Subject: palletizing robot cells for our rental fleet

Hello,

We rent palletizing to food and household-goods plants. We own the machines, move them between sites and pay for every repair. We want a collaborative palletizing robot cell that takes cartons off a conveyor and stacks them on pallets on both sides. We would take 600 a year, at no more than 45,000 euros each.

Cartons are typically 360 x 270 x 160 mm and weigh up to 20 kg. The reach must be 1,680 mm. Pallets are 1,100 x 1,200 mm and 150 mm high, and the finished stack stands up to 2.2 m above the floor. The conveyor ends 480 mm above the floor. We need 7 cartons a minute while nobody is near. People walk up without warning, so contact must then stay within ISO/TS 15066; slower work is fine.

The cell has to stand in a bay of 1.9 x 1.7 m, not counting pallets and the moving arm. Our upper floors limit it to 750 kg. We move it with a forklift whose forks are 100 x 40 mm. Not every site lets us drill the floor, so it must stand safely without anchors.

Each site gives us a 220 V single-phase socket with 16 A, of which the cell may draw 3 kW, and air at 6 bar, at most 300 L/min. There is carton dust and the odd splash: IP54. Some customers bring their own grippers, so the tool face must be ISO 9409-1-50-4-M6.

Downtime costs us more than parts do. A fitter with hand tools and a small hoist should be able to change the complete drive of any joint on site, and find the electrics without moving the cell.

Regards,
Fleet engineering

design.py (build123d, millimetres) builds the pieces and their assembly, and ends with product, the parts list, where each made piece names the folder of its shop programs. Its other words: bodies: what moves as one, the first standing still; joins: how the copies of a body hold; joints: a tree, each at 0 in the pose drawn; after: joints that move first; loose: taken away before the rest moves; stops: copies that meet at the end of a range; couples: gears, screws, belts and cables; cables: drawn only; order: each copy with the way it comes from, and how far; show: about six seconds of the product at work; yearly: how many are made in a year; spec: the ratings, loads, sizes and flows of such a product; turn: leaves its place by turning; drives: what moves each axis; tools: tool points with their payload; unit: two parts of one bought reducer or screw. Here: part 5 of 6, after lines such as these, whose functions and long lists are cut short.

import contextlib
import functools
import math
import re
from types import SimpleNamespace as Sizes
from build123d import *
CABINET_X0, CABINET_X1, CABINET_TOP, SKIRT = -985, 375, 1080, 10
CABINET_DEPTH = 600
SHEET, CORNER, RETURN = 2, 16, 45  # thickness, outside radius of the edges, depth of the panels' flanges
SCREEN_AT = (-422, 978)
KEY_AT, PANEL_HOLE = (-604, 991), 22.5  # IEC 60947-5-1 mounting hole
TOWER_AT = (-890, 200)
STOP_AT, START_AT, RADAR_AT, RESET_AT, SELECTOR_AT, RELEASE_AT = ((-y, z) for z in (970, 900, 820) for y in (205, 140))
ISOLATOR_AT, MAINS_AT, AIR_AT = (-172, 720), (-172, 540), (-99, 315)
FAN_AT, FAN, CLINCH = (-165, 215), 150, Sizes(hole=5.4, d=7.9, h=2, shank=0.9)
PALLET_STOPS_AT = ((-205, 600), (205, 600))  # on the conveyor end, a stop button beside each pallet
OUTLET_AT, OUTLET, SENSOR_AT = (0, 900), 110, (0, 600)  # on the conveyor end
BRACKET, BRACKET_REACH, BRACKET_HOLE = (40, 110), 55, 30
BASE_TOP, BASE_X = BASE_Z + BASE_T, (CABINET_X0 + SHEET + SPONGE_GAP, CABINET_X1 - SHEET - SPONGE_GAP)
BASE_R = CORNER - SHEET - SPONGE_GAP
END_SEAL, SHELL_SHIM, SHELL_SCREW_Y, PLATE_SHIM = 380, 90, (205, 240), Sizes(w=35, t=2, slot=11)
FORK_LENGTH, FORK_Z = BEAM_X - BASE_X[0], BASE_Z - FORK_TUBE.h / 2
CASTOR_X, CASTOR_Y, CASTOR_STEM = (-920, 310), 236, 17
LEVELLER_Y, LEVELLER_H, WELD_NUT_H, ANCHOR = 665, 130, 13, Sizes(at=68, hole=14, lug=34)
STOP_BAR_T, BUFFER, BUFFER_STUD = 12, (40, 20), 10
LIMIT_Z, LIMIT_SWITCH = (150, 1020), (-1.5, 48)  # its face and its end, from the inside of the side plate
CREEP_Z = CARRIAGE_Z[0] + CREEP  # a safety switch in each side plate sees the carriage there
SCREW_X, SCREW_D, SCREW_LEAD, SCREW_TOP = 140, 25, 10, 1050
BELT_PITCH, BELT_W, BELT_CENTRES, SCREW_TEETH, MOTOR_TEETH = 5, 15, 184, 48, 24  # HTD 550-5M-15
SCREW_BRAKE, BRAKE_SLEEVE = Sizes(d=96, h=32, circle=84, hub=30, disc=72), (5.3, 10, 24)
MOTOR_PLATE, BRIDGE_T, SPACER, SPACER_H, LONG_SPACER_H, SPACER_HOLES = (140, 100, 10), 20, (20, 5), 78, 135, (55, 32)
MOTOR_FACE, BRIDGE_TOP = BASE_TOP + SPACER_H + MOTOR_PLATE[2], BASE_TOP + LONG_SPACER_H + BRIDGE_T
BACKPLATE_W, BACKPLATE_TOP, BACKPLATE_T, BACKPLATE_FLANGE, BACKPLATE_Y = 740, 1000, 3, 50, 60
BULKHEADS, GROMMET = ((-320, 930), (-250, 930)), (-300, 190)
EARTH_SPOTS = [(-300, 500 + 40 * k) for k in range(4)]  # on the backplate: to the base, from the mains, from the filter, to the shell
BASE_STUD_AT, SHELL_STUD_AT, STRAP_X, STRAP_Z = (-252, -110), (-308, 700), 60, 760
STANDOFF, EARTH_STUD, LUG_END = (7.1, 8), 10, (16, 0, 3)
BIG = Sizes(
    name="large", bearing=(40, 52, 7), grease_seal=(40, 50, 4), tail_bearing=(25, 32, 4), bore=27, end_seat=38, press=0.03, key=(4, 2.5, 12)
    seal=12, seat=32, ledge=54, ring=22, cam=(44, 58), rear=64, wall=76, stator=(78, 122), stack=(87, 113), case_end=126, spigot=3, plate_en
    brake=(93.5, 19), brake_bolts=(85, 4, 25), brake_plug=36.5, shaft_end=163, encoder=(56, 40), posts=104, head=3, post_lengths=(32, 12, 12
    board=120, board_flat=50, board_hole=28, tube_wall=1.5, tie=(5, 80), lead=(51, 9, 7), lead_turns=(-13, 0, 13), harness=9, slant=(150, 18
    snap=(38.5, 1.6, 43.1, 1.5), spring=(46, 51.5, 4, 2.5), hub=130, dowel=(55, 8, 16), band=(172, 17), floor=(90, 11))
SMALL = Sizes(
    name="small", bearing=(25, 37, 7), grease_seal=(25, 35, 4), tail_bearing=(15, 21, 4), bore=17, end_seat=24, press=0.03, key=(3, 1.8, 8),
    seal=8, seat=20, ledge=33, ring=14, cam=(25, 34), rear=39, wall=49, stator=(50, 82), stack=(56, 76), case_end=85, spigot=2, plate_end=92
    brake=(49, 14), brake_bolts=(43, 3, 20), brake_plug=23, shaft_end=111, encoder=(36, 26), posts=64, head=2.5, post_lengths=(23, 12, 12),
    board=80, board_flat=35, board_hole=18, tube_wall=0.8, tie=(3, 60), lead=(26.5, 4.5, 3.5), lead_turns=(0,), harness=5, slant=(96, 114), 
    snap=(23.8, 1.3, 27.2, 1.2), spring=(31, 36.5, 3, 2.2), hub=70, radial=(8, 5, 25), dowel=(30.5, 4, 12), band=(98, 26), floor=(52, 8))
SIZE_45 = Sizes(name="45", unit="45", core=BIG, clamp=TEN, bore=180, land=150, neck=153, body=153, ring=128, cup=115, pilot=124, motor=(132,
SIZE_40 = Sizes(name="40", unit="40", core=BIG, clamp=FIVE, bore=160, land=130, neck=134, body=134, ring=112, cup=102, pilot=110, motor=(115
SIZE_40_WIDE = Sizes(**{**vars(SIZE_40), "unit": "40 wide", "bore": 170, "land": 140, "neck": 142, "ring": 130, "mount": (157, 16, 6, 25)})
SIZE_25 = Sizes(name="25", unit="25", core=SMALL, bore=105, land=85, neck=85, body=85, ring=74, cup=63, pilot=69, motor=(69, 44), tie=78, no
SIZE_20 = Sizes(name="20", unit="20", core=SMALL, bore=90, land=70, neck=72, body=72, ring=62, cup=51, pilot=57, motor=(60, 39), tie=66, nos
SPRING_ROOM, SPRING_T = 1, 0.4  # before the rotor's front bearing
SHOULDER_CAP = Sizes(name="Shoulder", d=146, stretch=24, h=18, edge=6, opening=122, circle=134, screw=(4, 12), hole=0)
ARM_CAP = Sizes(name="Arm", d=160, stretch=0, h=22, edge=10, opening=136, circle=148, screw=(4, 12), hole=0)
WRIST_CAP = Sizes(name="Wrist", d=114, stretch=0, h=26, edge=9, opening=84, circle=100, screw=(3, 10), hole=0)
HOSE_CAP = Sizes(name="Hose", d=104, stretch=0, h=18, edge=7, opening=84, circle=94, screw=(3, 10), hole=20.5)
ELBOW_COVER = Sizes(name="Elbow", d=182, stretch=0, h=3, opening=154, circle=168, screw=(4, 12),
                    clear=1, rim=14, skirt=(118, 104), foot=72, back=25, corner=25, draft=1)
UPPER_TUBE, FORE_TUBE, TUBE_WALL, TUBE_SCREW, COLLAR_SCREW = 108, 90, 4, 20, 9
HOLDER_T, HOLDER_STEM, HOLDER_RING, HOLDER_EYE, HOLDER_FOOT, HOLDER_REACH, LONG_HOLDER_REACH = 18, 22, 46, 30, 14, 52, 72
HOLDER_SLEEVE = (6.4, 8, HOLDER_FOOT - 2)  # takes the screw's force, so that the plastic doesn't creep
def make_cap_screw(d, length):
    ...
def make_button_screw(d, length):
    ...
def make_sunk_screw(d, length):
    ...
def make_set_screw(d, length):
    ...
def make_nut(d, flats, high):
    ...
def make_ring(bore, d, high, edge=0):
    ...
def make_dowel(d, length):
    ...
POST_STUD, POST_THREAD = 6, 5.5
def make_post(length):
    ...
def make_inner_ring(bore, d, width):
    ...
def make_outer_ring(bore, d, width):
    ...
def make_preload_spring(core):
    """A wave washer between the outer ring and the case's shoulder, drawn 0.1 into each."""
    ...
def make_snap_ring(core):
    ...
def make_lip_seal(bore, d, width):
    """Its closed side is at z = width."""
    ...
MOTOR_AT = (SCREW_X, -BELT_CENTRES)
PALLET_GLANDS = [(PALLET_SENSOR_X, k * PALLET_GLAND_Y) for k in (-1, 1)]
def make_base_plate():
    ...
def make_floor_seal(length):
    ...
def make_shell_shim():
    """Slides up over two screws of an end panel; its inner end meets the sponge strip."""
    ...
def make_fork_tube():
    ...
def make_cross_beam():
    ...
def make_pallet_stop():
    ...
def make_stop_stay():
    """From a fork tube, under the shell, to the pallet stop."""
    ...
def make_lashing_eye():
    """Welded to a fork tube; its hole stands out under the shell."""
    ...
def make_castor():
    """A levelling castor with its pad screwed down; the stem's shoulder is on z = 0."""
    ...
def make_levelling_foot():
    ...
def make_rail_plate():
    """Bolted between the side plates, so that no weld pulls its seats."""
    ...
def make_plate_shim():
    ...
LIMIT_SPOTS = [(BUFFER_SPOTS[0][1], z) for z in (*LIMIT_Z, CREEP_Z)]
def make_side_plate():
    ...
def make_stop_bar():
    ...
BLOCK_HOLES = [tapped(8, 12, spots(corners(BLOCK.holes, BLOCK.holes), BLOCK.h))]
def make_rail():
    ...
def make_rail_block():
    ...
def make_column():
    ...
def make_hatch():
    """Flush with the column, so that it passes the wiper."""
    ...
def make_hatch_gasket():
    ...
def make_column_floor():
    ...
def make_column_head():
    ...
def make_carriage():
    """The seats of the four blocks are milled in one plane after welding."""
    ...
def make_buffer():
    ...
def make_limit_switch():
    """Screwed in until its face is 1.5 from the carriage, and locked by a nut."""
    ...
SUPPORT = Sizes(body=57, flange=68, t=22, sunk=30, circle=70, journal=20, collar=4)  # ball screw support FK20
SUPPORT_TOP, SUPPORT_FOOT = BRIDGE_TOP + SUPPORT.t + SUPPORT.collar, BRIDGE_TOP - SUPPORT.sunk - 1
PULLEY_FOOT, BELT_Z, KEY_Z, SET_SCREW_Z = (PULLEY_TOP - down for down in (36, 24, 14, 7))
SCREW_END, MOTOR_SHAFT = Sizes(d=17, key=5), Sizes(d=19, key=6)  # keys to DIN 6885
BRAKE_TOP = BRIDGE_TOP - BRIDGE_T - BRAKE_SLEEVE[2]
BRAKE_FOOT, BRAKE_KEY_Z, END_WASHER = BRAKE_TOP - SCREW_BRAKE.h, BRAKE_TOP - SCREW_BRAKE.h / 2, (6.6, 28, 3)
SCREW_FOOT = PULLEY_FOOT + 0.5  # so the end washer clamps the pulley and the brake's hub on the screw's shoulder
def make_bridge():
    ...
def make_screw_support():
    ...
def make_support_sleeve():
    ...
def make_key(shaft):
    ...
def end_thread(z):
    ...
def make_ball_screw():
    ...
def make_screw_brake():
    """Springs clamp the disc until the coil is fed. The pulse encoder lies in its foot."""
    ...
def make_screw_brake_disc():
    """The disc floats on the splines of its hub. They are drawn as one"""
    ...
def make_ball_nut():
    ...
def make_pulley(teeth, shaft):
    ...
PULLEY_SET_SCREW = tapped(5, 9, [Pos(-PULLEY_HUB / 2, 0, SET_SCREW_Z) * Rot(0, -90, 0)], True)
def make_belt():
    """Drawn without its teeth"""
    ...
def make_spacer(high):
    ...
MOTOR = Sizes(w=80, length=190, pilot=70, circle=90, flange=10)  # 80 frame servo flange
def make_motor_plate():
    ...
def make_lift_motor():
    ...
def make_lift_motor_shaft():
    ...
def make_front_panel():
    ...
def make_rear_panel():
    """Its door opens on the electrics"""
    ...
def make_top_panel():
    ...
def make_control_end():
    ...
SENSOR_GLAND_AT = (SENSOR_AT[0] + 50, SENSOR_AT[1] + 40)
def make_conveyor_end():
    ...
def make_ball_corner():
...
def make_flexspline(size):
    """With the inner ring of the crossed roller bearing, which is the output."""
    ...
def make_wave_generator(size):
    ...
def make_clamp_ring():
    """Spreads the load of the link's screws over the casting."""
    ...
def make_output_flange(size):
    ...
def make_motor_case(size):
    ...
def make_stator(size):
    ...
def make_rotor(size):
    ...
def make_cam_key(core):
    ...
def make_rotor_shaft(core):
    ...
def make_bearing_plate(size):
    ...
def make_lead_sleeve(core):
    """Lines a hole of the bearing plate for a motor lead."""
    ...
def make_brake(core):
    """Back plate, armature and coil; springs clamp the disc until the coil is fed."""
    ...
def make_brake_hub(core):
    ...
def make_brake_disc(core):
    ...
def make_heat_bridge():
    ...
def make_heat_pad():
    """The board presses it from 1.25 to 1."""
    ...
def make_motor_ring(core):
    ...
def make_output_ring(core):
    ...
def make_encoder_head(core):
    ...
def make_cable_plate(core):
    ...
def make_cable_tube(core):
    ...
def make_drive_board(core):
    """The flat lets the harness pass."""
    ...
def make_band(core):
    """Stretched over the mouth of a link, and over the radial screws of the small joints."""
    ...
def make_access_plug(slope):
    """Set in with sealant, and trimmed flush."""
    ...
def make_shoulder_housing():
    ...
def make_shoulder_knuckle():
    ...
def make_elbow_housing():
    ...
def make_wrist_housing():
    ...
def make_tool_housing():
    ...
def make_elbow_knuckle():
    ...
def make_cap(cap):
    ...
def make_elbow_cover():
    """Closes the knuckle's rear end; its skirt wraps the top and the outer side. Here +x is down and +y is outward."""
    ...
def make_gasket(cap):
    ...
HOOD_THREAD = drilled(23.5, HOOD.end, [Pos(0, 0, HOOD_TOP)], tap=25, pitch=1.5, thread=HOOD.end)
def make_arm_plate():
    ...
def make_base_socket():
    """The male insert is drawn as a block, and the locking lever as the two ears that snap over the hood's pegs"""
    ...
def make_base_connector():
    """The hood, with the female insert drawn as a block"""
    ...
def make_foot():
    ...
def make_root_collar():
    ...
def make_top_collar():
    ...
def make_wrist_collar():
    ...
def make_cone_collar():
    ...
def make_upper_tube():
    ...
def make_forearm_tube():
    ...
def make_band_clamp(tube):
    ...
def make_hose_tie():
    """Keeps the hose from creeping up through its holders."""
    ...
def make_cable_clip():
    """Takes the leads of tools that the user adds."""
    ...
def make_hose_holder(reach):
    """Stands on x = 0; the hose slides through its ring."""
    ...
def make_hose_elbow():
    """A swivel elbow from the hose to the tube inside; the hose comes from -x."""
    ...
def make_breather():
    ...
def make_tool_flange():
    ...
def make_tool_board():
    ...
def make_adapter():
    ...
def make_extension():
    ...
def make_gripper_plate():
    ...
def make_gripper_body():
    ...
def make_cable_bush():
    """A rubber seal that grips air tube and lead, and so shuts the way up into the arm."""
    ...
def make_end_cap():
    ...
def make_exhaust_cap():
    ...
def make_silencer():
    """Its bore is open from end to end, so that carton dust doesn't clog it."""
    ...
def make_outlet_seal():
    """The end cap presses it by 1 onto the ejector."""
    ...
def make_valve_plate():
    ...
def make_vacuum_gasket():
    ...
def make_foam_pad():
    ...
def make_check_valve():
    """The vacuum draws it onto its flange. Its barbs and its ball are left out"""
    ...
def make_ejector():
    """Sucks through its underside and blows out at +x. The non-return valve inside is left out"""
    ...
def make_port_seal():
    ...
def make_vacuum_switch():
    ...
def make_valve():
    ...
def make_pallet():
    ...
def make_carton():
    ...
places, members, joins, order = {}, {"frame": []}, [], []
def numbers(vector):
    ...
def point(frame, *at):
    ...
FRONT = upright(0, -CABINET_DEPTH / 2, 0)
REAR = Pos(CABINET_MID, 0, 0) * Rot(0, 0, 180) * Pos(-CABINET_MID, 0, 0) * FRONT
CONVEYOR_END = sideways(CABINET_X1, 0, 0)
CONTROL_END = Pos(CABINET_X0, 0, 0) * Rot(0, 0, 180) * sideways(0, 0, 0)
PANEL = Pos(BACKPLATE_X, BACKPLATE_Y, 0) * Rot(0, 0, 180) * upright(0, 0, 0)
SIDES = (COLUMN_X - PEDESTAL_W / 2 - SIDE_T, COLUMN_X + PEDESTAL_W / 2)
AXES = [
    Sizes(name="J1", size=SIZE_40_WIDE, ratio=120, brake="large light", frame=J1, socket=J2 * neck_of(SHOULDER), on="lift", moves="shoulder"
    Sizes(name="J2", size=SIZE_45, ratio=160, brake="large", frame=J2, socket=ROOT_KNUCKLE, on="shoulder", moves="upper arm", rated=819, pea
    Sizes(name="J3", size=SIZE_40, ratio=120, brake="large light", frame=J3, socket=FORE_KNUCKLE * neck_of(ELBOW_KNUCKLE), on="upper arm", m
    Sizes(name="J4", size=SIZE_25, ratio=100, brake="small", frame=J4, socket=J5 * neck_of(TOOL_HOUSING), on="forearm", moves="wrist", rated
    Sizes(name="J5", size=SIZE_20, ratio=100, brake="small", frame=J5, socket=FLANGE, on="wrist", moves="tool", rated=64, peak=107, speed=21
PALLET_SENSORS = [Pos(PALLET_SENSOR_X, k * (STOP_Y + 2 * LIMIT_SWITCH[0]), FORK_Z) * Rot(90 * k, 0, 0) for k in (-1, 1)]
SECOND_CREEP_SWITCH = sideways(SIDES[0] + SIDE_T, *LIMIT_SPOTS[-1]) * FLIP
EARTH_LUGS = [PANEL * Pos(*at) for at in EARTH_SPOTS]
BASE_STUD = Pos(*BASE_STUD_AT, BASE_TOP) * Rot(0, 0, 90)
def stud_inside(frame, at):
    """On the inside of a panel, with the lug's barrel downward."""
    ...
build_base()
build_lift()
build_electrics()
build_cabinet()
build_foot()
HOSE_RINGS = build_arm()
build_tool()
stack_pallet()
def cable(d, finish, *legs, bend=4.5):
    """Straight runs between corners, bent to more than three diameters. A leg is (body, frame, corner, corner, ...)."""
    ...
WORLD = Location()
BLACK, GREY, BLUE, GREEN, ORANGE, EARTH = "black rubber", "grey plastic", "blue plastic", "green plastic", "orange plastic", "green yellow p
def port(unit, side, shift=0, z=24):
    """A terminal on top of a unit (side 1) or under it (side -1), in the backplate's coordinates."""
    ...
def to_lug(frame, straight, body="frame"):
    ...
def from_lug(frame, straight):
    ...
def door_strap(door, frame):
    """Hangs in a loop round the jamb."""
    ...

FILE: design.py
def cabinet_cables():
    second = SECOND_CONTACTOR_X - RAIL_UNITS["Contactor"][1]

    def wire(d, finish, a, b, lane):
        return cable(d, finish, ("frame", PANEL, a, (a[0], lane, a[2]), (b[0], lane, b[2]), b) if a[0] != b[0] else ("frame", PANEL, a, b))

    def over(d, finish, a, level, *way):
        """Up from a terminal and over the backplate's top edge."""
        top = point(PANEL, a[0], level, a[2])
        return cable(d, finish, ("frame", PANEL, a, (a[0], level, a[2])), ("frame", WORLD, (top.X, way[0][1], level), *way))

    def down(d, finish, a, hole, *way):
        """Down from a terminal and through a grommet."""
        out = point(PANEL, *hole, 0)
        return cable(d, finish, ("frame", PANEL, a, (a[0], hole[1], a[2]), (*hole, a[2])), ("frame", WORLD, (out.X, way[0][1], out.Z), *way))

    def behind(at, depth, rise=0):
        spot = point(CONTROL_END, at[0], at[1] + rise, -depth)
        return spot.X, spot.Y, spot.Z

    def button(d, a, lane, at, depth, riser):
        """Along a lane over the units, and down beside the control end to a device on it."""
        x, y, z = tuple(point(PANEL.inverse(), *behind(at, depth)))
        return cable(d, GREY, ("frame", PANEL, a, (a[0], lane, a[2]), (riser, lane, z), (riser, y, z), (x, y, z)))

    def to_lift(finish, a, lane, x, shift, y, *way):
        """Along a lane, down beside the lift drive and through the grommet; y: where it turns toward the column."""
        hole = [g + s for g, s in zip(GROMMET, shift)]
        out = point(PANEL, *hole, 0)
        return cable(4, finish, ("frame", PANEL, a, (a[0], lane, a[2]), (a[0] - 40, lane, 125), (x, lane, 125), (x, hole[1], 125), (*hole, 125)), ("frame", WORLD, (out.X, y, out.Z), *way))

    def to_brake(y):
        return -175 - y, (20 + y, -175 - y, BRAKE_KEY_Z), (20 + y, y, BRAKE_KEY_Z), (SCREW_X - SCREW_BRAKE.d / 2, y, BRAKE_KEY_Z)

    edge_x, release_x = BULKHEADS[0][0] - 6.5, BULKHEADS[0][0] + 6.8
    (gx, gz), screen_y, switch_x = GROMMET, 38 - CABINET_DEPTH / 2, SIDES[1] + LIMIT_SWITCH[1]
    motor_x, gland, eye = MOTOR_AT[0] - MOTOR.w / 2, point(CONVEYOR_END, *SENSOR_GLAND_AT, 0), point(CONVEYOR_END, SENSOR_AT[0], SENSOR_AT[1] - BRACKET[1] / 2 + SHEET + PHOTO_EYE[2], PHOTO_EYE_OUT)
    bulkheads, (air_x, _), air_z = [(*at, -BACKPLATE_T - 24) for at in BULKHEADS], PLATE_UNITS["Air regulator"][0], -AIR_AT[0] - BACKPLATE_Y
    mains_z, breaker_x, (stop_y, stop_z) = -MAINS_AT[0] - BACKPLATE_Y, RAIL_UNITS["Breaker"][1], PALLET_STOPS_AT[1]
    creep = tuple(point(PANEL.inverse() * SECOND_CREEP_SWITCH, 0, 0, LIMIT_SWITCH[1]))
    return [
        cable(9, BLACK, ("frame", WORLD, behind(MAINS_AT, -30), behind(MAINS_AT, 45), behind(ISOLATOR_AT, 45, -7.5))),
        cable(9, BLACK, ("frame", PANEL, port("Breaker", 1), (breaker_x, 975, 24), (340, 975, mains_z), (340, ISOLATOR_AT[1], mains_z)), ("frame", WORLD, behind(ISOLATOR_AT, 55))),
        wire(8, BLACK, port("Breaker", -1), port("Mains filter", 1), 0), wire(8, BLACK, port("Mains filter", -1), port("Contactor", -1), 520),
        wire(8, BLACK, port("Contactor", 1, 0, 40), port("Contactor", 1, second, 40), 700), wire(8, BLACK, port("Contactor", -1, second + 10), port("Drive supply", 1, second + 135), 0),
        wire(8, BLACK, port("Contactor", -1, second - 10, 50), port("Lift drive", 1, 18, 50), 480), wire(6, BLACK, port("Mains filter", 1, -15, 44), port("Logic supply", -1, 15, 44), 760),
        wire(10, ORANGE, port("Drive supply", 1, -15), port("Brake chopper", -1, 15), 0), wire(6, ORANGE, port("Brake chopper", -1, -15, 18), port("Braking resistor", 1, 18, 18), 505),
        wire(10, ORANGE, port("Brake chopper", 1), port("Terminal strip", 1, 70), 725), wire(5, BLUE, port("Logic supply", -1, -15, 12), port("Terminal strip", 1, 40, 12), 775),
        wire(5, BLUE, port("Logic supply", 1, -20), port("Safety controller", 1, 15), 972), wire(5, BLUE, port("Safety controller", -1, -15, 50), port("IO coupler", -1, 35, 40), 795),
        wire(5, GREEN, port("IO coupler", -1, -35, 36), port("Motion controller", -1, 55, 36), 800), wire(5, GREEN, port("Motion controller", -1, 20), port("Terminal strip", 1), 0),
        wire(4, GREY, port("Safety controller", -1, 0, 56), port("Contactor", 1, 15, 56), 740), wire(4, GREY, port("Safety controller", -1, 8, 30), port("Contactor", 1, second - 12, 30), 0),
        wire(6, GREEN, port("Terminal strip", -1, -50, 30), port("Lift drive", 1, 0, 30), 0),
        cable(4, EARTH, ("frame", WORLD, behind(MAINS_AT, -30), behind(MAINS_AT, 25)), ("frame", PANEL, (403, 480, mains_z), (403, 480, 6), (-205, 480, 6)), to_lug(EARTH_LUGS[1], 50)),
        cable(4, EARTH, ("frame", PANEL, port("Mains filter", -1, 15, 6), (320, 495, 6), (-170, 495, 6)), to_lug(EARTH_LUGS[2], 70)),
        cable(4, EARTH, from_lug(EARTH_LUGS[0], 22), ("frame", PANEL, (-262, EARTH_SPOTS[0][1], 45), (-262, gz - 11, 45), (gx - 5, gz - 11, 45), (gx - 5, gz - 11, -100)), to_lug(BASE_STUD * Pos(0, 0, 1), 54)),
        cable(4, EARTH, from_lug(EARTH_LUGS[3], 29), to_lug(stud_inside(REAR, SHELL_STUD_AT) * Pos(0, 0, 1), 64)),
        door_strap("front door", FRONT), door_strap("rear door", REAR),
        cable(3, GREY, ("frame", PANEL, port("Safety controller", 1, 12, 70), (172, 993, 70), (edge_x, 993, 70), (edge_x, BULKHEADS[0][1], 70), (edge_x, *bulkheads[0][1:]))),
        wire(4, GREY, port("Safety controller", -1, -20, 70), port("Safety relay", 1, 6, 70), 0), wire(4, GREY, port("Safety controller", -1, 15, 72), port("Lift drive", 1, -18, 100), 755),
        wire(4, ORANGE, port("Terminal strip", -1, 70, 30), port("Safety relay", -1, -6, 30), 500), wire(4, BLUE, port("Lift drive", 1, -8, 72), port("Safety relay", -1, 0, 72), 490),
        wire(4, ORANGE, port("Safety relay", 1, -6, 40), port("Terminal strip", 1, 85, 30), 700),
        cable(4, ORANGE, ("frame", PANEL, port("Terminal strip", 1, -82, 28), (-142, 695, 28), (release_x, 695, 80), (release_x, BULKHEADS[0][1], 80), (release_x, *bulkheads[0][1:]))),
        cable(6, ORANGE, ("frame", PANEL, port("Release unit", 1, -75, 88), (-15, 515, 88), (-15, 550, 24), port("Terminal strip", -1, 45))),
        cable(4, GREY, ("frame", PANEL, port("Release unit", 1, 70, 88), (130, 440, 88), (195, 540, 56), port("Contactor", -1, second + 15, 56))),
        *[cable(4, GREY, ("frame", PANEL, port("Release unit", 1, shift, 95), (60 + shift, lane, 95), (riser, lane, z), (riser, at[1], z)), ("frame", WORLD, behind(at, depth)))
          for at, depth, shift, lane, riser, z in ((SELECTOR_AT, 50, 50, 445, 356, -SELECTOR_AT[0] - BACKPLATE_Y), (RELEASE_AT, 45, 60, 432, 356, -RELEASE_AT[0] - BACKPLATE_Y))],
        wire(5, GREEN, port("Safety controller", -1, -12, 21), port("Terminal strip", 1, 20, 21), 745),
        to_lift(BLUE, port("Safety relay", -1, 6, 78), 470, -168, (-14, 2), *to_brake(-5)),
        to_lift(BLUE, port("Safety relay", -1, 6, 70), 460, -160, (-13, -6), -200, (-100, MOTOR_AT[1] - 8, MOTOR_FACE + 120), (motor_x - 17, MOTOR_AT[1] - 8, MOTOR_FACE + 120)),
        to_lift(GREEN, port("Safety controller", -1, -8, 76), 780, -176, (6, -13), *to_brake(5)),
        cable(4, GREY, ("frame", PANEL, port("Safety controller", 1, -4, 20), (156, 1066, 20), (156, 1066, 180)),
              ("frame", WORLD, (358, 240, 1066), (358, 240, CREEP_Z), (358, LIMIT_SPOTS[0][0], CREEP_Z), (switch_x, LIMIT_SPOTS[0][0], CREEP_Z))),
        cable(4, GREY, ("frame", PANEL, port("Safety controller", 1, -20, 76), (140, 1000, 76), (-290, 1000, 100), (-290, creep[1], 100), (-290, *creep[1:]), creep)),
        cable(5, GREY, ("frame", PANEL, port("Safety controller", 1, 4, 12), (164, 1056, 12), (164, 1056, stop_y - BACKPLATE_Y)),
              ("frame", WORLD, (SIDES[1] + 25, stop_y, 1056), (SIDES[1] + 25, stop_y, stop_z), (CABINET_X1 - 55, stop_y, stop_z))),
        cable(5, GREY, ("frame", CONVEYOR_END, *[(side * (stop_y - 7.5), stop_z, -35) for side in (1, -1)])),
        button(5, port("Safety controller", 1, 18, 56), 1005, RADAR_AT, 10, 320),
        *[over(4, GREY, port("IO coupler", 1, shift, z), 1045, (*at, 1045), (*at, FORK_Z), tuple(point(sensor, 0, 0, LIMIT_SWITCH[1])))
          for shift, z, at, sensor in zip((30, 10), (10, 44), PALLET_GLANDS, PALLET_SENSORS)],
        wire(5, BLUE, port("Motion controller", -1, -20, 16), port("Terminal strip", 1, -40, 16), 0), wire(5, BLUE, port("IO coupler", -1, 0, 7), port("Terminal strip", 1, 80, 7), 790),
        wire(9, ORANGE, port("Terminal strip", -1, -20, 14), port("Trunk breaker", -1, 0, 14), 528),
        cable(9, BLACK, ("frame", PANEL, port("Trunk breaker", 1), (RAIL_UNITS["Trunk breaker"][1], 720, 24), (BULKHEADS[0][0], 720, 60), (*BULKHEADS[0], 60), bulkheads[0])),
        cable(10, BLUE, ("frame", PANEL, (air_x - 27, AIR_AT[1], air_z), (air_x - 62, AIR_AT[1], air_z), (air_x - 62, AIR_AT[1], 150), (air_x - 62, 790, 150), (BULKHEADS[1][0], 790, 150), (*BULKHEADS[1], 150), bulkheads[1])),
        cable(10, BLUE, ("frame", PANEL, (air_x + 27, AIR_AT[1], air_z)), ("frame", WORLD, behind(AIR_AT, 0))),
        down(8, ORANGE, port("Lift drive", -1, 15, 60), (gx + 10, gz), (point(PANEL, gx + 10, 0, 0).X, MOTOR_AT[1], MOTOR_FACE + 120), (motor_x - 17, MOTOR_AT[1], MOTOR_FACE + 120)),
        down(6, GREEN, port("Lift drive", -1, -15, 40), (gx - 2, gz + 11), (point(PANEL, gx - 2, 0, 0).X, MOTOR_AT[1] + 30, MOTOR_FACE + 172), (-120, MOTOR_AT[1], MOTOR_FACE + 172), (motor_x - 13, MOTOR_AT[1], MOTOR_FACE + 172)),
        button(5, port("Safety controller", 1, 0, 40), 1020, STOP_AT, 55, 355), button(4, port("IO coupler", 1, 40, 20), 1032, START_AT, 45, 366),
        button(4, port("Safety controller", 1, -12, 56), 1012, RESET_AT, 45, 357),
        over(4, GREY, port("Safety controller", 1, -12, 64), 1058, (KEY_AT[0], -200, 1058), (KEY_AT[0], -200, KEY_AT[1]), (KEY_AT[0], 50 - CABINET_DEPTH / 2, KEY_AT[1])),
        cable(6, GREEN, ("frame", PANEL, port("Motion controller", 1, -55), (-135, 1025, 24), (-135, 1025, -230), (-135, SCREEN_AT[1], -270), (-135, SCREEN_AT[1], screen_y - BACKPLATE_Y))),
        cable(5, GREY, ("frame", PANEL, port("IO coupler", 1, 20, 44), (80, 985, 44), (80, 985, TOWER_AT[1] - BACKPLATE_Y)), ("frame", WORLD, (*TOWER_AT, 985), (*TOWER_AT, CABINET_TOP - 14))),
        cable(4, GREY, ("frame", PANEL, port("Terminal strip", -1, 10, 12), (-50, 450, 12), (-50, FAN_AT[1] + 14, 30), (-50, FAN_AT[1], 115), (300, FAN_AT[1], 115)),
              ("frame", WORLD, behind(FAN_AT, 80), behind(FAN_AT, 50))),
        *[cable(4, GREY, ("frame", PANEL, port("IO coupler", 1, 20 * k - 40, 30), (20 + 20 * k, 1066, 30), (20 + 20 * k, 1066, 150 + 10 * k)), ("frame", WORLD, (350, 210 + 10 * k, 1066), *way))
          for k, way in enumerate([[(350, 210, LIMIT_Z[1]), (350, LIMIT_SPOTS[0][0], LIMIT_Z[1]), (switch_x, LIMIT_SPOTS[0][0], LIMIT_Z[1])],
                                   [(350, 220, LIMIT_Z[0]), (350, LIMIT_SPOTS[0][0], LIMIT_Z[0]), (switch_x, LIMIT_SPOTS[0][0], LIMIT_Z[0])],
                                   [(335, 230, gland.Z), (335, gland.Y, gland.Z), (eye.X + 12, gland.Y, gland.Z), (eye.X, eye.Y, gland.Z - 30), tuple(eye)]])]]


def copies(name, piece):
    return [at * piece for at in places[name]]


def screws(name):
    kind, d, length = re.fullmatch(r"(\w+) screw M(\d+)x(\d+)", name).groups()
    return copies(name, {"Cap": make_cap_screw, "Button": make_button_screw, "Sunk": make_sunk_screw, "Set": make_set_screw}[kind](int(d), int(length)))


if __name__ == "__main__":
    assembly = Compound(children=[
        *copies("Base plate", make_base_plate()),  # Base plate
        *copies("Fork tube", make_fork_tube()),  # Fork tube
        *copies("Cross beam", make_cross_beam()),  # Cross beam
        *copies("Pallet stop", make_pallet_stop()),  # Pallet stop
        *copies("Stop stay", make_stop_stay()),  # Stop stay
        *copies("Lashing eye", make_lashing_eye()),  # Lashing eye
        *copies("Pallet sensor", make_limit_switch()),  # Pallet sensor
        *copies("Rail plate", make_rail_plate()),  # Rail plate
        *copies("Side plate", make_side_plate()),  # Side plate
        *copies("Weld nut M16", make_nut(16, 24, WELD_NUT_H)),  # Weld nut M16
        *copies("Earth stud", make_earth_stud()),  # Earth stud
        *copies("Earth lug", make_earth_lug()),  # Earth lug
        *copies("Toothed washer M5", make_ring(5.3, 10, 1)),  # Toothed washer M5
        *copies("Nut M5", make_nut(5, 8, 4.7)),  # Nut M5
        *copies("Levelling foot", make_levelling_foot()),  # Levelling foot
        *copies("Nut M16", make_nut(16, 24, 14.8)),  # Nut M16
        *copies("Floor seal", make_floor_seal(BASE_X[1] - BASE_X[0] - 2 * BASE_R)),  # Floor seal
        *copies("End seal", make_floor_seal(END_SEAL)),  # End seal
        *copies("Shell shim", make_shell_shim()),  # Shell shim
        *copies("Plate shim", make_plate_shim()),  # Plate shim
        *copies("Castor", make_castor()),  # Castor
        *copies("Buffer", make_buffer()),  # Buffer
        *copies("Limit switch", make_limit_switch()),  # Limit switch
        *copies("Creep switch", make_limit_switch()),  # Creep switch
        *copies("Lock nut M12x1", make_nut(12, 17, 4)),  # Lock nut M12x1
        *copies("Rail", make_rail()),  # Rail
        *copies("Rail block", make_rail_block()),  # Rail block
        *copies("Long spacer", make_spacer(LONG_SPACER_H)),  # Long spacer
        *copies("Screw brake", make_screw_brake()),  # Screw brake
        *copies("Screw brake disc", make_screw_brake_disc()),  # Screw brake disc
        *copies("Brake sleeve", make_ring(*BRAKE_SLEEVE)),  # Brake sleeve
        *copies("Bridge", make_bridge()),  # Bridge
        *copies("Screw support", make_screw_support()),  # Screw support
        *copies("Support sleeve", make_support_sleeve()),  # Support sleeve
        *copies("Column", make_column()),  # Column
        *copies("Column floor", make_column_floor()),  # Column floor
        *copies("Column head", make_column_head()),  # Column head
        *copies("Carriage", make_carriage()),  # Carriage
        *copies("Hatch gasket", make_hatch_gasket()),  # Hatch gasket
        *copies("Hatch", make_hatch()),  # Hatch
        *copies("Ball screw", make_ball_screw()),  # Ball screw
        *copies("Ball nut", make_ball_nut()),  # Ball nut
        *copies("Lock nut M20", make_nut(SUPPORT.journal, 30, 11)),  # Lock nut M20
        *copies("Key 5", make_key(SCREW_END)),  # Key 5
        *copies("Screw pulley", make_pulley(SCREW_TEETH, SCREW_END)),  # Screw pulley
        *copies("Spacer", make_spacer(SPACER_H)),  # Spacer
        *copies("Motor plate", make_motor_plate()),  # Motor plate
        *copies("Lift motor", make_lift_motor()),  # Lift motor
        *copies("Lift motor shaft", make_lift_motor_shaft()),  # Lift motor shaft
        *copies("Key 6", make_key(MOTOR_SHAFT)),  # Key 6
        *copies("Motor pulley", make_pulley(MOTOR_TEETH, MOTOR_SHAFT)),  # Motor pulley
        *copies("End washer", make_ring(*END_WASHER)),  # End washer
        *copies("Lift belt", make_belt()),  # Lift belt
        *copies("Washer M8", make_ring(8.4, 16, 1.6)),  # Washer M8
        *copies("Stop bar", make_stop_bar()),  # Stop bar
        *copies("Backplate", make_backplate()),  # Backplate
        *copies("Standoff", make_ring(5, *STANDOFF)),  # Standoff
        *copies("DIN rail", make_din_rail()),  # DIN rail
        *copies("Motion controller", make_rail_unit(*RAIL_UNITS["Motion controller"][2])),  # Motion controller
        *copies("IO coupler", make_rail_unit(*RAIL_UNITS["IO coupler"][2])),  # IO coupler
        *copies("Safety controller", make_rail_unit(*RAIL_UNITS["Safety controller"][2])),  # Safety controller
        *copies("Logic supply", make_rail_unit(*RAIL_UNITS["Logic supply"][2])),  # Logic supply
        *copies("Breaker", make_rail_unit(*RAIL_UNITS["Breaker"][2])),  # Breaker
        *copies("Terminal strip", make_rail_unit(*RAIL_UNITS["Terminal strip"][2])),  # Terminal strip
        *copies("Trunk breaker", make_rail_unit(*RAIL_UNITS["Trunk breaker"][2])),  # Trunk breaker
        *copies("Brake chopper", make_rail_unit(*RAIL_UNITS["Brake chopper"][2])),  # Brake chopper
        *copies("Contactor", make_rail_unit(*RAIL_UNITS["Contactor"][2])),  # Contactor
        *copies("Safety relay", make_rail_unit(*RAIL_UNITS["Safety relay"][2])),  # Safety relay
        *copies("Mains filter", make_rail_unit(*RAIL_UNITS["Mains filter"][2])),  # Mains filter
        *copies("Drive supply", make_plate_unit(*PLATE_UNITS["Drive supply"][1])),  # Drive supply
        *copies("Lift drive", make_plate_unit(*PLATE_UNITS["Lift drive"][1])),  # Lift drive
        *copies("Braking resistor", make_plate_unit(*PLATE_UNITS["Braking resistor"][1])),  # Braking resistor
        *copies("Release unit", make_plate_unit(*PLATE_UNITS["Release unit"][1])),  # Release unit
        *copies("Air regulator", make_air_regulator()),  # Air regulator
        *copies("Conduit fitting", make_gland(25, 19, 33, 24)),  # Conduit fitting
        *copies("Lock nut M25", make_nut(25, 30, 4)),  # Lock nut M25
        *copies("Grommet", make_grommet()),  # Grommet
        *copies("Hose retractor", make_hose_retractor()),  # Hose retractor
        *copies("Front panel", make_front_panel()),  # Front panel
        *copies("Rear panel", make_rear_panel()),  # Rear panel
        *copies("Door jamb", make_door_jamb()),  # Door jamb
        *copies("Door lintel", make_door_lintel()),  # Door lintel
        *copies("Top panel", make_top_panel()),  # Top panel
        *copies("Control end", make_control_end()),  # Control end
        *copies("Conveyor end", make_conveyor_end()),  # Conveyor end
        *copies("Ball corner", make_ball_corner()),  # Ball corner
        *copies("Door seal", make_door_seal()),  # Door seal
        *copies("Door", make_door()),  # Door
        *copies("Hinge", make_hinge_leaf(-1)),  # Hinge
        *copies("Hinge leaf", make_hinge_leaf(1)),  # Hinge leaf
        *copies("Latch", make_latch()),  # Latch
        *copies("Latch barrel", make_latch_barrel()),  # Latch barrel
        *copies("Door plate", make_door_plate()),  # Door plate
        *copies("Nut M4", make_nut(4, 7, 3.2)),  # Nut M4
        *copies("Latch cam", make_latch_cam()),  # Latch cam
        *copies("Column wiper", make_column_wiper()),  # Column wiper
        *copies("Safety edge", make_safety_edge()),  # Safety edge
        *copies("Screen", make_screen()),  # Screen
        *copies("Screen seal", make_screen_seal()),  # Screen seal
        *copies("Screen glass", make_screen_glass()),  # Screen glass
        *copies("Key switch", make_key_switch()),  # Key switch
        *copies("Release selector", make_key_switch()),  # Release selector
        *copies("Ring nut M22", make_nut(22, 26, 5)),  # Ring nut M22
        *copies("Stop button", make_stop_button()),  # Stop button
        *copies("Push button", make_push_button()),  # Push button
        *copies("Isolator", make_isolator()),  # Isolator
        *copies("Mains gland", make_gland(20, 9.5, 24, 26)),  # Mains gland
        *copies("Lock nut M20x1.5", make_nut(20, 24, 4)),  # Lock nut M20x1.5
        *copies("Air inlet", make_gland(20, 10.2, 24, 18)),  # Air inlet
        *copies("Sensor gland", make_gland(12, 4.5, 15, 18)),  # Sensor gland
        *copies("Safety socket", make_gland(12, 8, 17, 14)),  # Safety socket
        *copies("Lock nut M12", make_nut(12, 17, 4)),  # Lock nut M12
        *copies("Hose bush", make_hose_bush()),  # Hose bush
        *copies("Lock nut M32", make_nut(32, 38, 4)),  # Lock nut M32
        *copies("Tower foot", make_tower_foot()),  # Tower foot
        *copies("Tower pole", make_tower_pole()),  # Tower pole
        *copies("Tower head", make_tower_head()),  # Tower head
        *copies("Tower lens", make_tower_lens()),  # Tower lens
        *copies("Hose guide", make_hose_guide()),  # Hose guide
        *copies("Filter fan", make_vent(FAN, 50, FAN_SCREWS)),  # Filter fan
        *copies("Clinch nut M4", make_clinch_nut()),  # Clinch nut M4
        *copies("Outlet filter", make_vent(OUTLET, 12, OUTLET_THREADS)),  # Outlet filter
        *copies("Sensor bracket", make_sensor_bracket()),  # Sensor bracket
        *copies("Carton sensor", make_photo_eye()),  # Carton sensor
        *copies("Arm plate", make_arm_plate()),  # Arm plate
        *copies("Dowel 8x16", make_dowel(8, 16)),  # Dowel 8x16
        *copies("Foot", make_foot()),  # Foot
        *copies("Base connector", make_base_connector()),  # Base connector
        *copies("Base socket", make_base_socket()),  # Base socket
        *copies("Circular spline 40 wide to 120", make_circular_spline(SIZE_40_WIDE)),  # Circular spline 40 wide to 120
        *copies("Flexspline 40 wide to 120", make_flexspline(SIZE_40_WIDE)),  # Flexspline 40 wide to 120
        *copies("Wave generator 40 wide to 120", make_wave_generator(SIZE_40_WIDE)),  # Wave generator 40 wide to 120
        *copies("Output flange 40 wide", make_output_flange(SIZE_40_WIDE)),  # Output flange 40 wide
        *copies("Output seal 40 wide", make_lip_seal(SIZE_40_WIDE.land, SIZE_40_WIDE.bore, BIG.seal)),  # Output seal 40 wide
        *copies("Motor case 40", make_motor_case(SIZE_40)),  # Motor case 40
        *copies("Grease seal large", make_lip_seal(*BIG.grease_seal)),  # Grease seal large
        *copies("Bearing outer large", make_outer_ring(*BIG.bearing)),  # Bearing outer large
        *copies("Bearing inner large", make_inner_ring(*BIG.bearing)),  # Bearing inner large
        *copies("Stator 40", make_stator(SIZE_40)),  # Stator 40
        *copies("Circular spline 40 to 120", make_circular_spline(SIZE_40)),  # Circular spline 40 to 120
        *copies("Flexspline 40 to 120", make_flexspline(SIZE_40)),  # Flexspline 40 to 120
        *copies("Wave generator 40 to 120", make_wave_generator(SIZE_40)),  # Wave generator 40 to 120
        *copies("Rotor shaft large", make_rotor_shaft(BIG)),  # Rotor shaft large
        *copies("Cam key large", make_cam_key(BIG)),  # Cam key large
        *copies("Preload spring large", make_preload_spring(BIG)),  # Preload spring large
        *copies("Snap ring large", make_snap_ring(BIG)),  # Snap ring large
        *copies("Rotor 40", make_rotor(SIZE_40)),  # Rotor 40
        *copies("Bearing plate 40", make_bearing_plate(SIZE_40)),  # Bearing plate 40
        *copies("Lead sleeve large", make_lead_sleeve(BIG)),  # Lead sleeve large
        *copies("Brake large", make_brake(BIG)),  # Brake large
        *copies("Brake disc large", make_brake_disc(BIG)),  # Brake disc large
        *copies("Brake large light", make_brake(BIG)),  # Brake large light
        *copies("Brake disc large light", make_brake_disc(BIG)),  # Brake disc large light
        *copies("Brake hub large", make_brake_hub(BIG)),  # Brake hub large
        *copies("Brake hub large light", make_brake_hub(BIG)),  # Brake hub large light
        *copies("Output flange 40", make_output_flange(SIZE_40)),  # Output flange 40
        *copies("Cable tube large", make_cable_tube(BIG)),  # Cable tube large
        *copies("Tail outer large", make_outer_ring(*BIG.tail_bearing)),  # Tail outer large
        *copies("Tail inner large", make_inner_ring(*BIG.tail_bearing)),  # Tail inner large
        *copies("Motor ring large", make_motor_ring(BIG)),  # Motor ring large
        *copies("Output ring large", make_output_ring(BIG)),  # Output ring large
        *copies("Post 32", make_post(32)),  # Post 32
        *copies("Encoder head large", make_encoder_head(BIG)),  # Encoder head large
        *copies("Heat bridge", make_heat_bridge()),  # Heat bridge
        *copies("Heat pad", make_heat_pad()),  # Heat pad
        *copies("Drive board large", make_drive_board(BIG)),  # Drive board large
        *copies("Cable plate large", make_cable_plate(BIG)),  # Cable plate large
        *copies("Output seal 40", make_lip_seal(SIZE_40.land, SIZE_40.bore, SIZE_40.core.seal)),  # Output seal 40
        *copies("Shoulder housing", make_shoulder_housing()),  # Shoulder housing
        *copies("Clamp ring", make_clamp_ring()),  # Clamp ring
        *copies("Access plug", make_access_plug(0)),  # Access plug
        *copies("Slanted access plug", make_access_plug(31)),  # Slanted access plug
        *copies("Band large", make_band(BIG)),  # Band large
        *copies("Motor case 45", make_motor_case(SIZE_45)),  # Motor case 45
        *copies("Stator 45", make_stator(SIZE_45)),  # Stator 45
        *copies("Circular spline 45 to 160", make_circular_spline(SIZE_45)),  # Circular spline 45 to 160
        *copies("Flexspline 45 to 160", make_flexspline(SIZE_45)),  # Flexspline 45 to 160
        *copies("Wave generator 45 to 160", make_wave_generator(SIZE_45)),  # Wave generator 45 to 160
        *copies("Rotor 45", make_rotor(SIZE_45)),  # Rotor 45
        *copies("Bearing plate 45", make_bearing_plate(SIZE_45)),  # Bearing plate 45
        *copies("Output flange 45", make_output_flange(SIZE_45)),  # Output flange 45
        *copies("Output seal 45", make_lip_seal(SIZE_45.land, SIZE_45.bore, SIZE_45.core.seal)),  # Output seal 45
        *copies("Breather", make_breather()),  # Breather
        *copies("Hose holder", make_hose_holder(HOLDER_REACH)),  # Hose holder
        *copies("Shoulder knuckle", make_shoulder_knuckle()),  # Shoulder knuckle
        *copies("Root collar", make_root_collar()),  # Root collar
        *copies("Upper tube", make_upper_tube()),  # Upper tube
        *copies("Black band clamp", make_band_clamp(UPPER_TUBE)),  # Black band clamp
        *copies("Upper band clamp", make_band_clamp(UPPER_TUBE)),  # Upper band clamp
        *copies("Top collar", make_top_collar()),  # Top collar
        *copies("Elbow housing", make_elbow_housing()),  # Elbow housing
        *copies("Elbow knuckle", make_elbow_knuckle()),  # Elbow knuckle
        *copies("Cone collar", make_cone_collar()),  # Cone collar
        *copies("Forearm tube", make_forearm_tube()),  # Forearm tube
        *copies("Holder sleeve", make_ring(*HOLDER_SLEEVE)),  # Holder sleeve
        *copies("Cable clip", make_cable_clip()),  # Cable clip
        *copies("Hose tie", make_hose_tie()),  # Hose tie
        *copies("Forearm band clamp", make_band_clamp(FORE_TUBE)),  # Forearm band clamp
        *copies("Long hose holder", make_hose_holder(LONG_HOLDER_REACH)),  # Long hose holder
        *copies("Wrist collar", make_wrist_collar()),  # Wrist collar
        *copies("Wrist housing", make_wrist_housing()),  # Wrist housing
        *copies("Motor case 25", make_motor_case(SIZE_25)),  # Motor case 25
        *copies("Grease seal small", make_lip_seal(*SMALL.grease_seal)),  # Grease seal small
        *copies("Bearing outer small", make_outer_ring(*SMALL.bearing)),  # Bearing outer small
        *copies("Bearing inner small", make_inner_ring(*SMALL.bearing)),  # Bearing inner small
        *copies("Stator 25", make_stator(SIZE_25)),  # Stator 25
        *copies("Circular spline 25 to 100", make_circular_spline(SIZE_25)),  # Circular spline 25 to 100
        *copies("Flexspline 25 to 100", make_flexspline(SIZE_25)),  # Flexspline 25 to 100
        *copies("Wave generator 25 to 100", make_wave_generator(SIZE_25)),  # Wave generator 25 to 100
        *copies("Rotor shaft small", make_rotor_shaft(SMALL)),  # Rotor shaft small
        *copies("Cam key small", make_cam_key(SMALL)),  # Cam key small
        *copies("Preload spring small", make_preload_spring(SMALL)),  # Preload spring small
        *copies("Snap ring small", make_snap_ring(SMALL)),  # Snap ring small
        *copies("Rotor 25", make_rotor(SIZE_25)),  # Rotor 25
        *copies("Bearing plate 25", make_bearing_plate(SIZE_25)),  # Bearing plate 25
        *copies("Lead sleeve small", make_lead_sleeve(SMALL)),  # Lead sleeve small
        *copies("Brake small", make_brake(SMALL)),  # Brake small
        *copies("Brake disc small", make_brake_disc(SMALL)),  # Brake disc small
        *copies("Brake hub small", make_brake_hub(SMALL)),  # Brake hub small

        *copies("Output flange 25", make_output_flange(SIZE_25)),  # Output flange 25
        *copies("Dowel 4x12", make_dowel(4, 12)),  # Dowel 4x12
        *copies("Cable tube small", make_cable_tube(SMALL)),  # Cable tube small
        *copies("Tail outer small", make_outer_ring(*SMALL.tail_bearing)),  # Tail outer small
        *copies("Tail inner small", make_inner_ring(*SMALL.tail_bearing)),  # Tail inner small
        *copies("Motor ring small", make_motor_ring(SMALL)),  # Motor ring small
        *copies("Output ring small", make_output_ring(SMALL)),  # Output ring small
        *copies("Post 23", make_post(23)),  # Post 23
        *copies("Encoder head small", make_encoder_head(SMALL)),  # Encoder head small
        *copies("Output seal 25", make_lip_seal(SIZE_25.land, SIZE_25.bore, SIZE_25.core.seal)),  # Output seal 25
        *copies("Drive board small", make_drive_board(SMALL)),  # Drive board small
        *copies("Post 12", make_post(12)),  # Post 12
        *copies("Cable plate small", make_cable_plate(SMALL)),  # Cable plate small
        *copies("Tool housing", make_tool_housing()),  # Tool housing
        *copies("Band small", make_band(SMALL)),  # Band small
        *copies("Motor case 20", make_motor_case(SIZE_20)),  # Motor case 20
        *copies("Stator 20", make_stator(SIZE_20)),  # Stator 20
        *copies("Circular spline 20 to 100", make_circular_spline(SIZE_20)),  # Circular spline 20 to 100
        *copies("Flexspline 20 to 100", make_flexspline(SIZE_20)),  # Flexspline 20 to 100
        *copies("Wave generator 20 to 100", make_wave_generator(SIZE_20)),  # Wave generator 20 to 100
        *copies("Rotor 20", make_rotor(SIZE_20)),  # Rotor 20
        *copies("Bearing plate 20", make_bearing_plate(SIZE_20)),  # Bearing plate 20
        *copies("Output flange 20", make_output_flange(SIZE_20)),  # Output flange 20
        *copies("Output seal 20", make_lip_seal(SIZE_20.land, SIZE_20.bore, SIZE_20.core.seal)),  # Output seal 20
        *copies("Shoulder gasket", make_gasket(SHOULDER_CAP)),  # Shoulder gasket
        *copies("Shoulder cap", make_cap(SHOULDER_CAP)),  # Shoulder cap
        *copies("Arm gasket", make_gasket(ARM_CAP)),  # Arm gasket
        *copies("Arm cap", make_cap(ARM_CAP)),  # Arm cap
        *copies("Elbow gasket", make_gasket(ELBOW_COVER)),  # Elbow gasket
        *copies("Elbow cover", make_elbow_cover()),  # Elbow cover
        *copies("Wrist gasket", make_gasket(WRIST_CAP)),  # Wrist gasket
        *copies("Wrist cap", make_cap(WRIST_CAP)),  # Wrist cap
        *copies("Hose gasket", make_gasket(HOSE_CAP)),  # Hose gasket
        *copies("Hose cap", make_cap(HOSE_CAP)),  # Hose cap
        *copies("Hose elbow", make_hose_elbow()),  # Hose elbow
        *copies("Tool flange", make_tool_flange()),  # Tool flange
        *copies("Tool board", make_tool_board()),  # Tool board
        *copies("Dowel 6x16", make_dowel(6, 16)),  # Dowel 6x16
        *copies("Adapter", make_adapter()),  # Adapter
        *copies("Extension", make_extension()),  # Extension
        *copies("Gripper plate", make_gripper_plate()),  # Gripper plate
        *copies("Gripper body", make_gripper_body()),  # Gripper body
        *copies("Cable bush", make_cable_bush()),  # Cable bush
        *copies("Ejector", make_ejector()),  # Ejector
        *copies("Port seal", make_port_seal()),  # Port seal
        *copies("Air valve", make_valve()),  # Air valve
        *copies("Bonded seal M4", make_ring(4.5, 7, 1)),  # Bonded seal M4
        *copies("Vacuum switch", make_vacuum_switch()),  # Vacuum switch
        *copies("Exhaust cap", make_exhaust_cap()),  # Exhaust cap
        *copies("Outlet seal", make_outlet_seal()),  # Outlet seal
        *copies("Silencer", make_silencer()),  # Silencer
        *copies("End cap", make_end_cap()),  # End cap
        *copies("Vacuum gasket", make_vacuum_gasket()),  # Vacuum gasket
        *copies("Valve plate", make_valve_plate()),  # Valve plate
        *copies("Check valve", make_check_valve()),  # Check valve
        *copies("Foam pad", make_foam_pad()),  # Foam pad
        *copies("Pallet", make_pallet()),  # Pallet
        *copies("Carton", make_carton()),  # Carton
        *screws("Button screw M3x6"),  # Button screw M3x6
        *screws("Button screw M3x8"),  # Button screw M3x8
        *screws("Button screw M4x6"),  # Button screw M4x6
        *screws("Button screw M4x8"),  # Button screw M4x8
        *screws("Button screw M4x10"),  # Button screw M4x10
        *screws("Button screw M4x12"),  # Button screw M4x12
        *screws("Button screw M4x16"),  # Button screw M4x16
        *screws("Button screw M5x8"),  # Button screw M5x8
        *screws("Button screw M5x10"),  # Button screw M5x10
        *screws("Button screw M5x16"),  # Button screw M5x16
        *screws("Button screw M6x6"),  # Button screw M6x6
        *screws("Button screw M6x16"),  # Button screw M6x16
        *screws("Cap screw M3x10"),  # Cap screw M3x10
        *screws("Cap screw M3x20"),  # Cap screw M3x20
        *screws("Cap screw M3x60"),  # Cap screw M3x60
        *screws("Cap screw M4x12"),  # Cap screw M4x12
        *screws("Cap screw M4x25"),  # Cap screw M4x25
        *screws("Cap screw M4x45"),  # Cap screw M4x45
        *screws("Cap screw M5x16"),  # Cap screw M5x16
        *screws("Cap screw M5x25"),  # Cap screw M5x25
        *screws("Cap screw M5x30"),  # Cap screw M5x30
        *screws("Cap screw M5x70"),  # Cap screw M5x70
        *screws("Cap screw M5x80"),  # Cap screw M5x80
        *screws("Cap screw M6x16"),  # Cap screw M6x16
        *screws("Cap screw M6x20"),  # Cap screw M6x20
        *screws("Cap screw M6x25"),  # Cap screw M6x25
        *screws("Cap screw M8x12"),  # Cap screw M8x12
        *screws("Cap screw M8x30"),  # Cap screw M8x30
        *screws("Cap screw M8x100"),  # Cap screw M8x100
        *screws("Cap screw M8x180"),  # Cap screw M8x180
        *screws("Cap screw M10x30"),  # Cap screw M10x30
        *screws("Cap screw M10x35"),  # Cap screw M10x35
        *screws("Cap screw M12x25"),  # Cap screw M12x25
        *screws("Cap screw M12x120"),  # Cap screw M12x120
        *screws("Set screw M5x6"),  # Set screw M5x6
        *screws("Sunk screw M4x8"),  # Sunk screw M4x8
        *screws("Sunk screw M4x10"),  # Sunk screw M4x10
        *screws("Sunk screw M4x12"),  # Sunk screw M4x12
        *screws("Sunk screw M5x20"),  # Sunk screw M5x20
        *screws("Sunk screw M5x25"),  # Sunk screw M5x25
        *screws("Sunk screw M6x20"),  # Sunk screw M6x20
        *screws("Sunk screw M6x25"),  # Sunk screw M6x25
    ])


# ================================================================ the product
def made(material, finish, **more):
    return {"material": material, "finish": finish, **more}


def bought(name, grams, finish, material="steel", threads=(), **more):
    return {"bought": name, "grams": grams, "finish": finish, "material": material, **({"threads": list(threads)} if threads else {}), **more}


def female(*chart):
    return [{"male": False, "d": hole.tap, "pitch": hole.pitch, "from": numbers(at.position), "to": numbers(point(at, 0, 0, -hole.thread))} for hole in chart for at in hole.at]


def thread(male, d, pitch, z0, z1):
    return [{"male": male, "d": d, "pitch": pitch, "from": [0, 0, z0], "to": [0, 0, z1]}]


STEEL, PANEL_STEEL, ALLOY, CASTING = "mild steel S235", "steel DC01", "aluminium 6061-T6", "aluminium A356"
FRAME_PAINT, CABINET_PAINT, ARM_PAINT, BLACK_PAINT = "#303236 paint", "#c3c5cc paint", "#a9aab2 paint", "#1b191b paint"
CAP_PLASTIC, BLACK_PLASTIC, GREY_PLASTIC, PALE_PLASTIC = "#ee5a1e plastic", "black plastic", "#a9aab2 plastic", "#c9cbd2 plastic"
M22 = thread(True, 22, 1, 0, -14)
STANDARDS = {"Cap": "ISO4762", "Button": "ISO7380", "Sunk": "ISO10642", "Set": "ISO4026"}
LIFT_MOTOR, BALL_SCREW, SCREW_SUPPORT = "AC servo motor 80 frame 220 V 1 kW 3.2 Nm with 4 Nm brake and absolute encoder", "ball screw 25x10 with flange nut", "fixed support bearing unit FK20"
HINGE, LATCH, TOUCH_SCREEN, TOWER = "surface hinge 46x42 with 110 degree stop", "flush cam latch 32x88 with slotted insert", "touch screen 10 inch 24 V 8 W", "signal tower 24 V 2 W"
EJECTOR_UNIT = "multistage vacuum ejector 6 bar 220 L/min with non-return valve, blow-off inlet past it and O-ring port"
SCREW_BRAKE_UNIT = "spring-applied brake 24 V 8 Nm 20 W with two-channel pulse encoder"
MOTORS = {"45": ("132 mm 48 V 2400 W 7 Nm 3200 rpm", 1750, 620), "40": ("115 mm 48 V 1600 W 5 Nm 3000 rpm", 1350, 450),
          "25": ("69 mm 48 V 520 W 1.4 Nm 3500 rpm", 370, 100), "20": ("60 mm 48 V 350 W 0.95 Nm 3500 rpm", 280, 70)}
BRAKES = {"large": "8 Nm 17 W", "large light": "5 Nm 12 W", "small": "1.8 Nm 8 W, over-excited"}
REDUCERS = {"45": (3000, 1550, 550), "40 wide": (2400, 1600, 380), "40": (2050, 1070, 380), "25": (650, 340, 110), "20": (380, 190, 70)}


def joint_pieces():
    pieces = {}
    for axis in AXES:
        size, core, big = axis.size, axis.size.core, axis.size.core is BIG
        gear, kind, (motor, stator, rotor), grams = f"{size.unit} to {axis.ratio}", core.name, MOTORS[size.name], REDUCERS[size.unit]
        reducer = f"lightweight strain wave reducer size {size.name}, {axis.ratio}:1, hollow, with {'wide 850 Nm ' * (size is SIZE_40_WIDE)}crossed roller bearing"
        bearing, tail = ("ball bearing 6808-2RZ 40x52x7", "ball bearing 6705-2RS 25x32x4") if big else ("ball bearing 6805-2RZ 25x37x7", "ball bearing 6702-2RS 15x21x4")
        brake = f"spring-applied brake 48 V {BRAKES[axis.brake]}"
        pieces |= {
            f"Circular spline {gear}": bought(reducer, grams[0], "blackened steel", threads=female(*tie_threads(size))),
            f"Flexspline {gear}": bought(reducer, grams[1], "steel", threads=female(*output_threads(size))),
            f"Wave generator {gear}": bought(reducer, grams[2], "steel"),
            f"Stator {size.name}": bought(f"frameless motor {motor}", stator, "copper"),
            f"Rotor {size.name}": bought(f"frameless motor {motor}", rotor, "steel"),
            f"Output seal {size.unit}": bought(f"shaft seal {size.land}x{size.bore}x{core.seal}", size.bore - 70, "black rubber", "rubber NBR"),
            f"Motor case {size.name}": made(ALLOY, "aluminium"), f"Bearing plate {size.name}": made(ALLOY, "aluminium"),
            f"Output flange {size.unit}": made("aluminium 7075-T6", "aluminium"), f"Band {kind}": made("rubber EPDM", "black rubber"),
            f"Grease seal {kind}": bought("shaft seal {}x{}x{}".format(*core.grease_seal), 4, "black rubber", "rubber NBR"),
            f"Bearing outer {kind}": bought(bearing, 22 if big else 14, "steel"), f"Bearing inner {kind}": bought(bearing, 12 if big else 8, "steel"),
            f"Tail outer {kind}": bought(tail, 5 if big else 2, "steel"), f"Tail inner {kind}": bought(tail, 2 if big else 1, "steel"),
            f"Brake {axis.brake}": bought(brake, 520 if big else 110, "blackened steel"), f"Brake disc {axis.brake}": bought(brake, 50 if big else 6, "steel"),
            f"Brake hub {axis.brake}": bought(brake, 60 if big else 19, "steel"),
            f"Snap ring {kind}": bought(f"snap ring for shafts SW {core.bearing[0]}", 3.4 if big else 1.3, "blackened steel", "spring steel", flexible=True),
            f"Cam key {kind}": bought("parallel key DIN 6885 A {0}x{0}x{2}".format(*core.key), 1.4 if big else 0.5, "steel"),
            f"Preload spring {kind}": bought("wave washer {1}x{2}x{0}, {3} waves, {4} high".format(SPRING_T, *core.spring), 1.4 if big else 0.9, "blackened steel", "spring steel", flexible=True),
            f"Motor ring {kind}": bought(f"magnetic encoder ring {core.encoder[0]} mm", 60 if big else 25, "blackened steel"),
            f"Output ring {kind}": bought(f"absolute magnetic encoder ring {core.encoder[1]} mm", 15 if big else 6, "blackened steel"),
            f"Encoder head {kind}": bought(f"two-channel safety read head for two encoder rings, {core.posts} mm 3.3 V 0.7 W", 18 if big else 8, "green plastic", "FR4"),
            f"Lead sleeve {kind}": bought(f"insulating cable bush {core.lead[1]} mm", 0.3, "white plastic", "PA6"),
            f"Rotor shaft {kind}": made("alloy steel 42CrMo4", "steel"), f"Cable tube {kind}": made("stainless steel 304", "stainless steel"),
            f"Drive board {kind}": made("FR4", "green plastic"), f"Cable plate {kind}": made("aluminium 5052-H32", "aluminium"),
            **{f"Post {n}": bought(f"hexagon post M3x{n}", round(0.2 * n, 1), "brass", "brass", thread(True, 3, 0.5, 0, -POST_STUD) + thread(False, 3, 0.5, n, n - POST_THREAD)) for n in core.post_lengths}}
    return pieces


PIECES = {
    **{name: made(STEEL, FRAME_PAINT) for name in ("Base plate", "Fork tube", "Cross beam", "Pallet stop", "Stop stay", "Lashing eye", "Rail plate", "Side plate")},
    **{name: made(STEEL, CABINET_PAINT) for name in ("Column", "Column floor", "Column head", "Carriage", "Hatch")},
    **{name: made(STEEL, "zinc steel") for name in ("Stop bar", "Motor plate", "Spacer", "Bridge", "Long spacer")},
    **{name: made(PANEL_STEEL, CABINET_PAINT) for name in ("Front panel", "Rear panel", "Top panel", "Control end", "Conveyor end", "Door", "Door jamb", "Door lintel", "Door plate")},
    **{name: made("galvanised steel DX51D", "zinc steel") for name in ("Backplate", "Shell shim")},
    "Sensor bracket": made(PANEL_STEEL, FRAME_PAINT), "Column wiper": made("felt", "dark grey felt"),
    **{name: made(CASTING, ARM_PAINT) for name in ("Shoulder housing", "Shoulder knuckle", "Elbow housing", "Elbow knuckle", "Wrist housing", "Tool housing")},
    "Foot": made(ALLOY, ARM_PAINT), "Heat bridge": made(ALLOY, "aluminium"), "Clamp ring": made("structural steel S355", "zinc steel"),
    "Heat pad": bought("thermal gap pad 34x16x1.25, 6 W/mK", 2, "grey rubber", "silicone"),
    **{name: bought("rubber stopper 10 mm", 0.6, "#a9aab2 rubber", "rubber EPDM") for name in ("Access plug", "Slanted access plug")},
    **{name: made(ALLOY, BLACK_PAINT) for name in ("Arm plate", "Root collar", "Top collar", "Cone collar", "Wrist collar", "Upper tube", "Forearm tube")},
    **{name: made(ALLOY, "aluminium") for name in ("Tool flange", "Adapter", "Extension", "Gripper plate", "End cap", "Exhaust cap")},
    "Gripper body": made("aluminium 6063-T6", "aluminium"), "Valve plate": made("PVC", BLACK_PLASTIC), "Foam pad": made("foam", "black foam"), "Tool board": made("FR4", "green plastic"),
    **{name: made("ABS", CAP_PLASTIC) for name in ("Shoulder cap", "Arm cap", "Wrist cap", "Elbow cover")}, "Hose cap": made("ABS", GREY_PLASTIC),
    **{f"{name} gasket": made("rubber EPDM", "black rubber") for name in ("Shoulder", "Arm", "Elbow", "Wrist", "Hose", "Vacuum", "Hatch")},
    "Hose holder": made("acetal (POM)", BLACK_PLASTIC), "Long hose holder": made("acetal (POM)", BLACK_PLASTIC),
    **joint_pieces(),
    "Castor": bought("levelling castor 500 kg with M16 stem", 1200, "dark grey paint", threads=thread(True, 16, 2, CASTOR_STEM, 0)),
    "Levelling foot": bought("levelling foot 80 mm with anchor lug, M16x120 with hexagon socket", 450, "zinc steel", threads=thread(True, 16, 2, LEVELLER_H, 8)),
    "Weld nut M16": bought("hexagon weld nut DIN 929 M16", 29, FRAME_PAINT, STEEL, thread(False, 16, 2, 0, WELD_NUT_H)),
    "Rail": bought("profile rail size 30, 920 long", 4100, "steel"), "Rail block": bought("ball guide block size 30", 880, "steel", threads=female(*BLOCK_HOLES)),
    "Ball screw": bought(BALL_SCREW, 3100, "steel", threads=thread(True, SUPPORT.journal, 1, BRAKE_TOP, SUPPORT_FOOT + 2) + female(end_thread(SCREW_FOOT))), "Ball nut": bought(BALL_SCREW, 520, "steel"),
    "Screw support": bought(SCREW_SUPPORT, 850, "blackened steel"), "Support sleeve": bought(SCREW_SUPPORT, 250, "steel"),
    "Lock nut M20": bought("bearing lock nut M20x1", 35, "blackened steel", threads=thread(False, SUPPORT.journal, 1, 0, 11)),
    "Lift motor": bought(LIFT_MOTOR, 3300, "black paint", "aluminium"), "Lift motor shaft": bought(LIFT_MOTOR, 1200, "steel", threads=female(end_thread(PULLEY_FOOT))),
    "Screw brake": bought(SCREW_BRAKE_UNIT, 1250, "blackened steel"), "Screw brake disc": bought(SCREW_BRAKE_UNIT, 150, "steel"), "End washer": bought("shaft end washer 6.6x28x3", 14, "zinc steel"),
    "Brake sleeve": bought("spacer sleeve for M5, 10x24", 11, "zinc steel"),
    "Screw pulley": bought("timing pulley HTD 48-5M-15", 290, "aluminium", "aluminium", female(PULLEY_SET_SCREW)),
    "Motor pulley": bought("timing pulley HTD 24-5M-15", 70, "aluminium", "aluminium", female(PULLEY_SET_SCREW)),
    "Lift belt": bought("timing belt HTD 550-5M-15", 30, "black rubber", "rubber CR"), **{f"Key {w}": bought(f"parallel key DIN 6885 {w}x{w}x20", w, "steel") for w in (5, 6)},
    "Buffer": bought("rubber buffer 40x20 with M8 stud", 50, "black rubber", "rubber NR", thread(True, 8, 1.25, 0, -BUFFER_STUD)),
    "Limit switch": bought("inductive sensor M12x1, 4 mm range, 24 V", 30, "chrome", "brass", thread(True, 12, 1, LIMIT_SWITCH[0], LIMIT_SWITCH[1] - 8)),
    "Creep switch": bought("fail-safe inductive sensor M12x1 PL d, 4 mm range, 24 V, two OSSD outputs", 35, "chrome", "brass", thread(True, 12, 1, LIMIT_SWITCH[0], LIMIT_SWITCH[1] - 8)),
    "Lock nut M12x1": bought("lock nut M12x1", 4, "chrome", "brass", thread(False, 12, 1, 0, 4)),
    "Pallet sensor": bought("diffuse photoelectric sensor M12x1, 30 mm range, 24 V", 30, "chrome", "brass", thread(True, 12, 1, LIMIT_SWITCH[0], LIMIT_SWITCH[1] - 8)),
    "Safety edge": bought("pressure-sensitive safety edge 30x30, 24 V, made up as a frame", 450, "black rubber", "rubber EPDM"),
    "Base socket": bought("bulkhead housing size 3A with locking lever and male insert, 3 x 40 A, 4 x 10 A and earth", 55, "black paint", "aluminium"),
    "Base connector": bought("top-entry hood size 3A, M25x1.5, with female insert, 3 x 40 A, 4 x 10 A and earth", 70, "black paint", "aluminium", female(HOOD_THREAD)),
    "Safety socket": bought("panel socket M12, 8 poles, with blank cap", 20, "chrome", "brass", thread(True, 12, 1.5, 0, -10)),
    "Hose retractor": bought("spring reel 30 N, 0.6 m of cord, with hose saddle", 300, BLACK_PLASTIC, "PA6"),
    "Ball corner": bought("weld-in ball corner R16x2", 15, CABINET_PAINT, PANEL_STEEL),
    **{name: bought("self-adhesive EPDM sponge strip 10x3", grams, "black rubber", "foam") for name, grams in (("Door seal", 15), ("Floor seal", 7), ("End seal", 2))},
    "Plate shim": bought("slotted machinery shim 35x35x2 for M10", 14, "stainless steel", "stainless steel 304"),
    "Hinge": bought(HINGE, 55, "black paint", "zinc", female(*hinge_holes(-1))), "Hinge leaf": bought(HINGE, 45, "black paint", "zinc", female(*hinge_holes(1))),
    "Latch": bought(LATCH, 170, "#b4b2ba paint", "zinc", female(*LATCH_HOLES)), "Latch barrel": bought(LATCH, 25, "chrome", "zinc", female(*LATCH_BARREL_HOLE)),
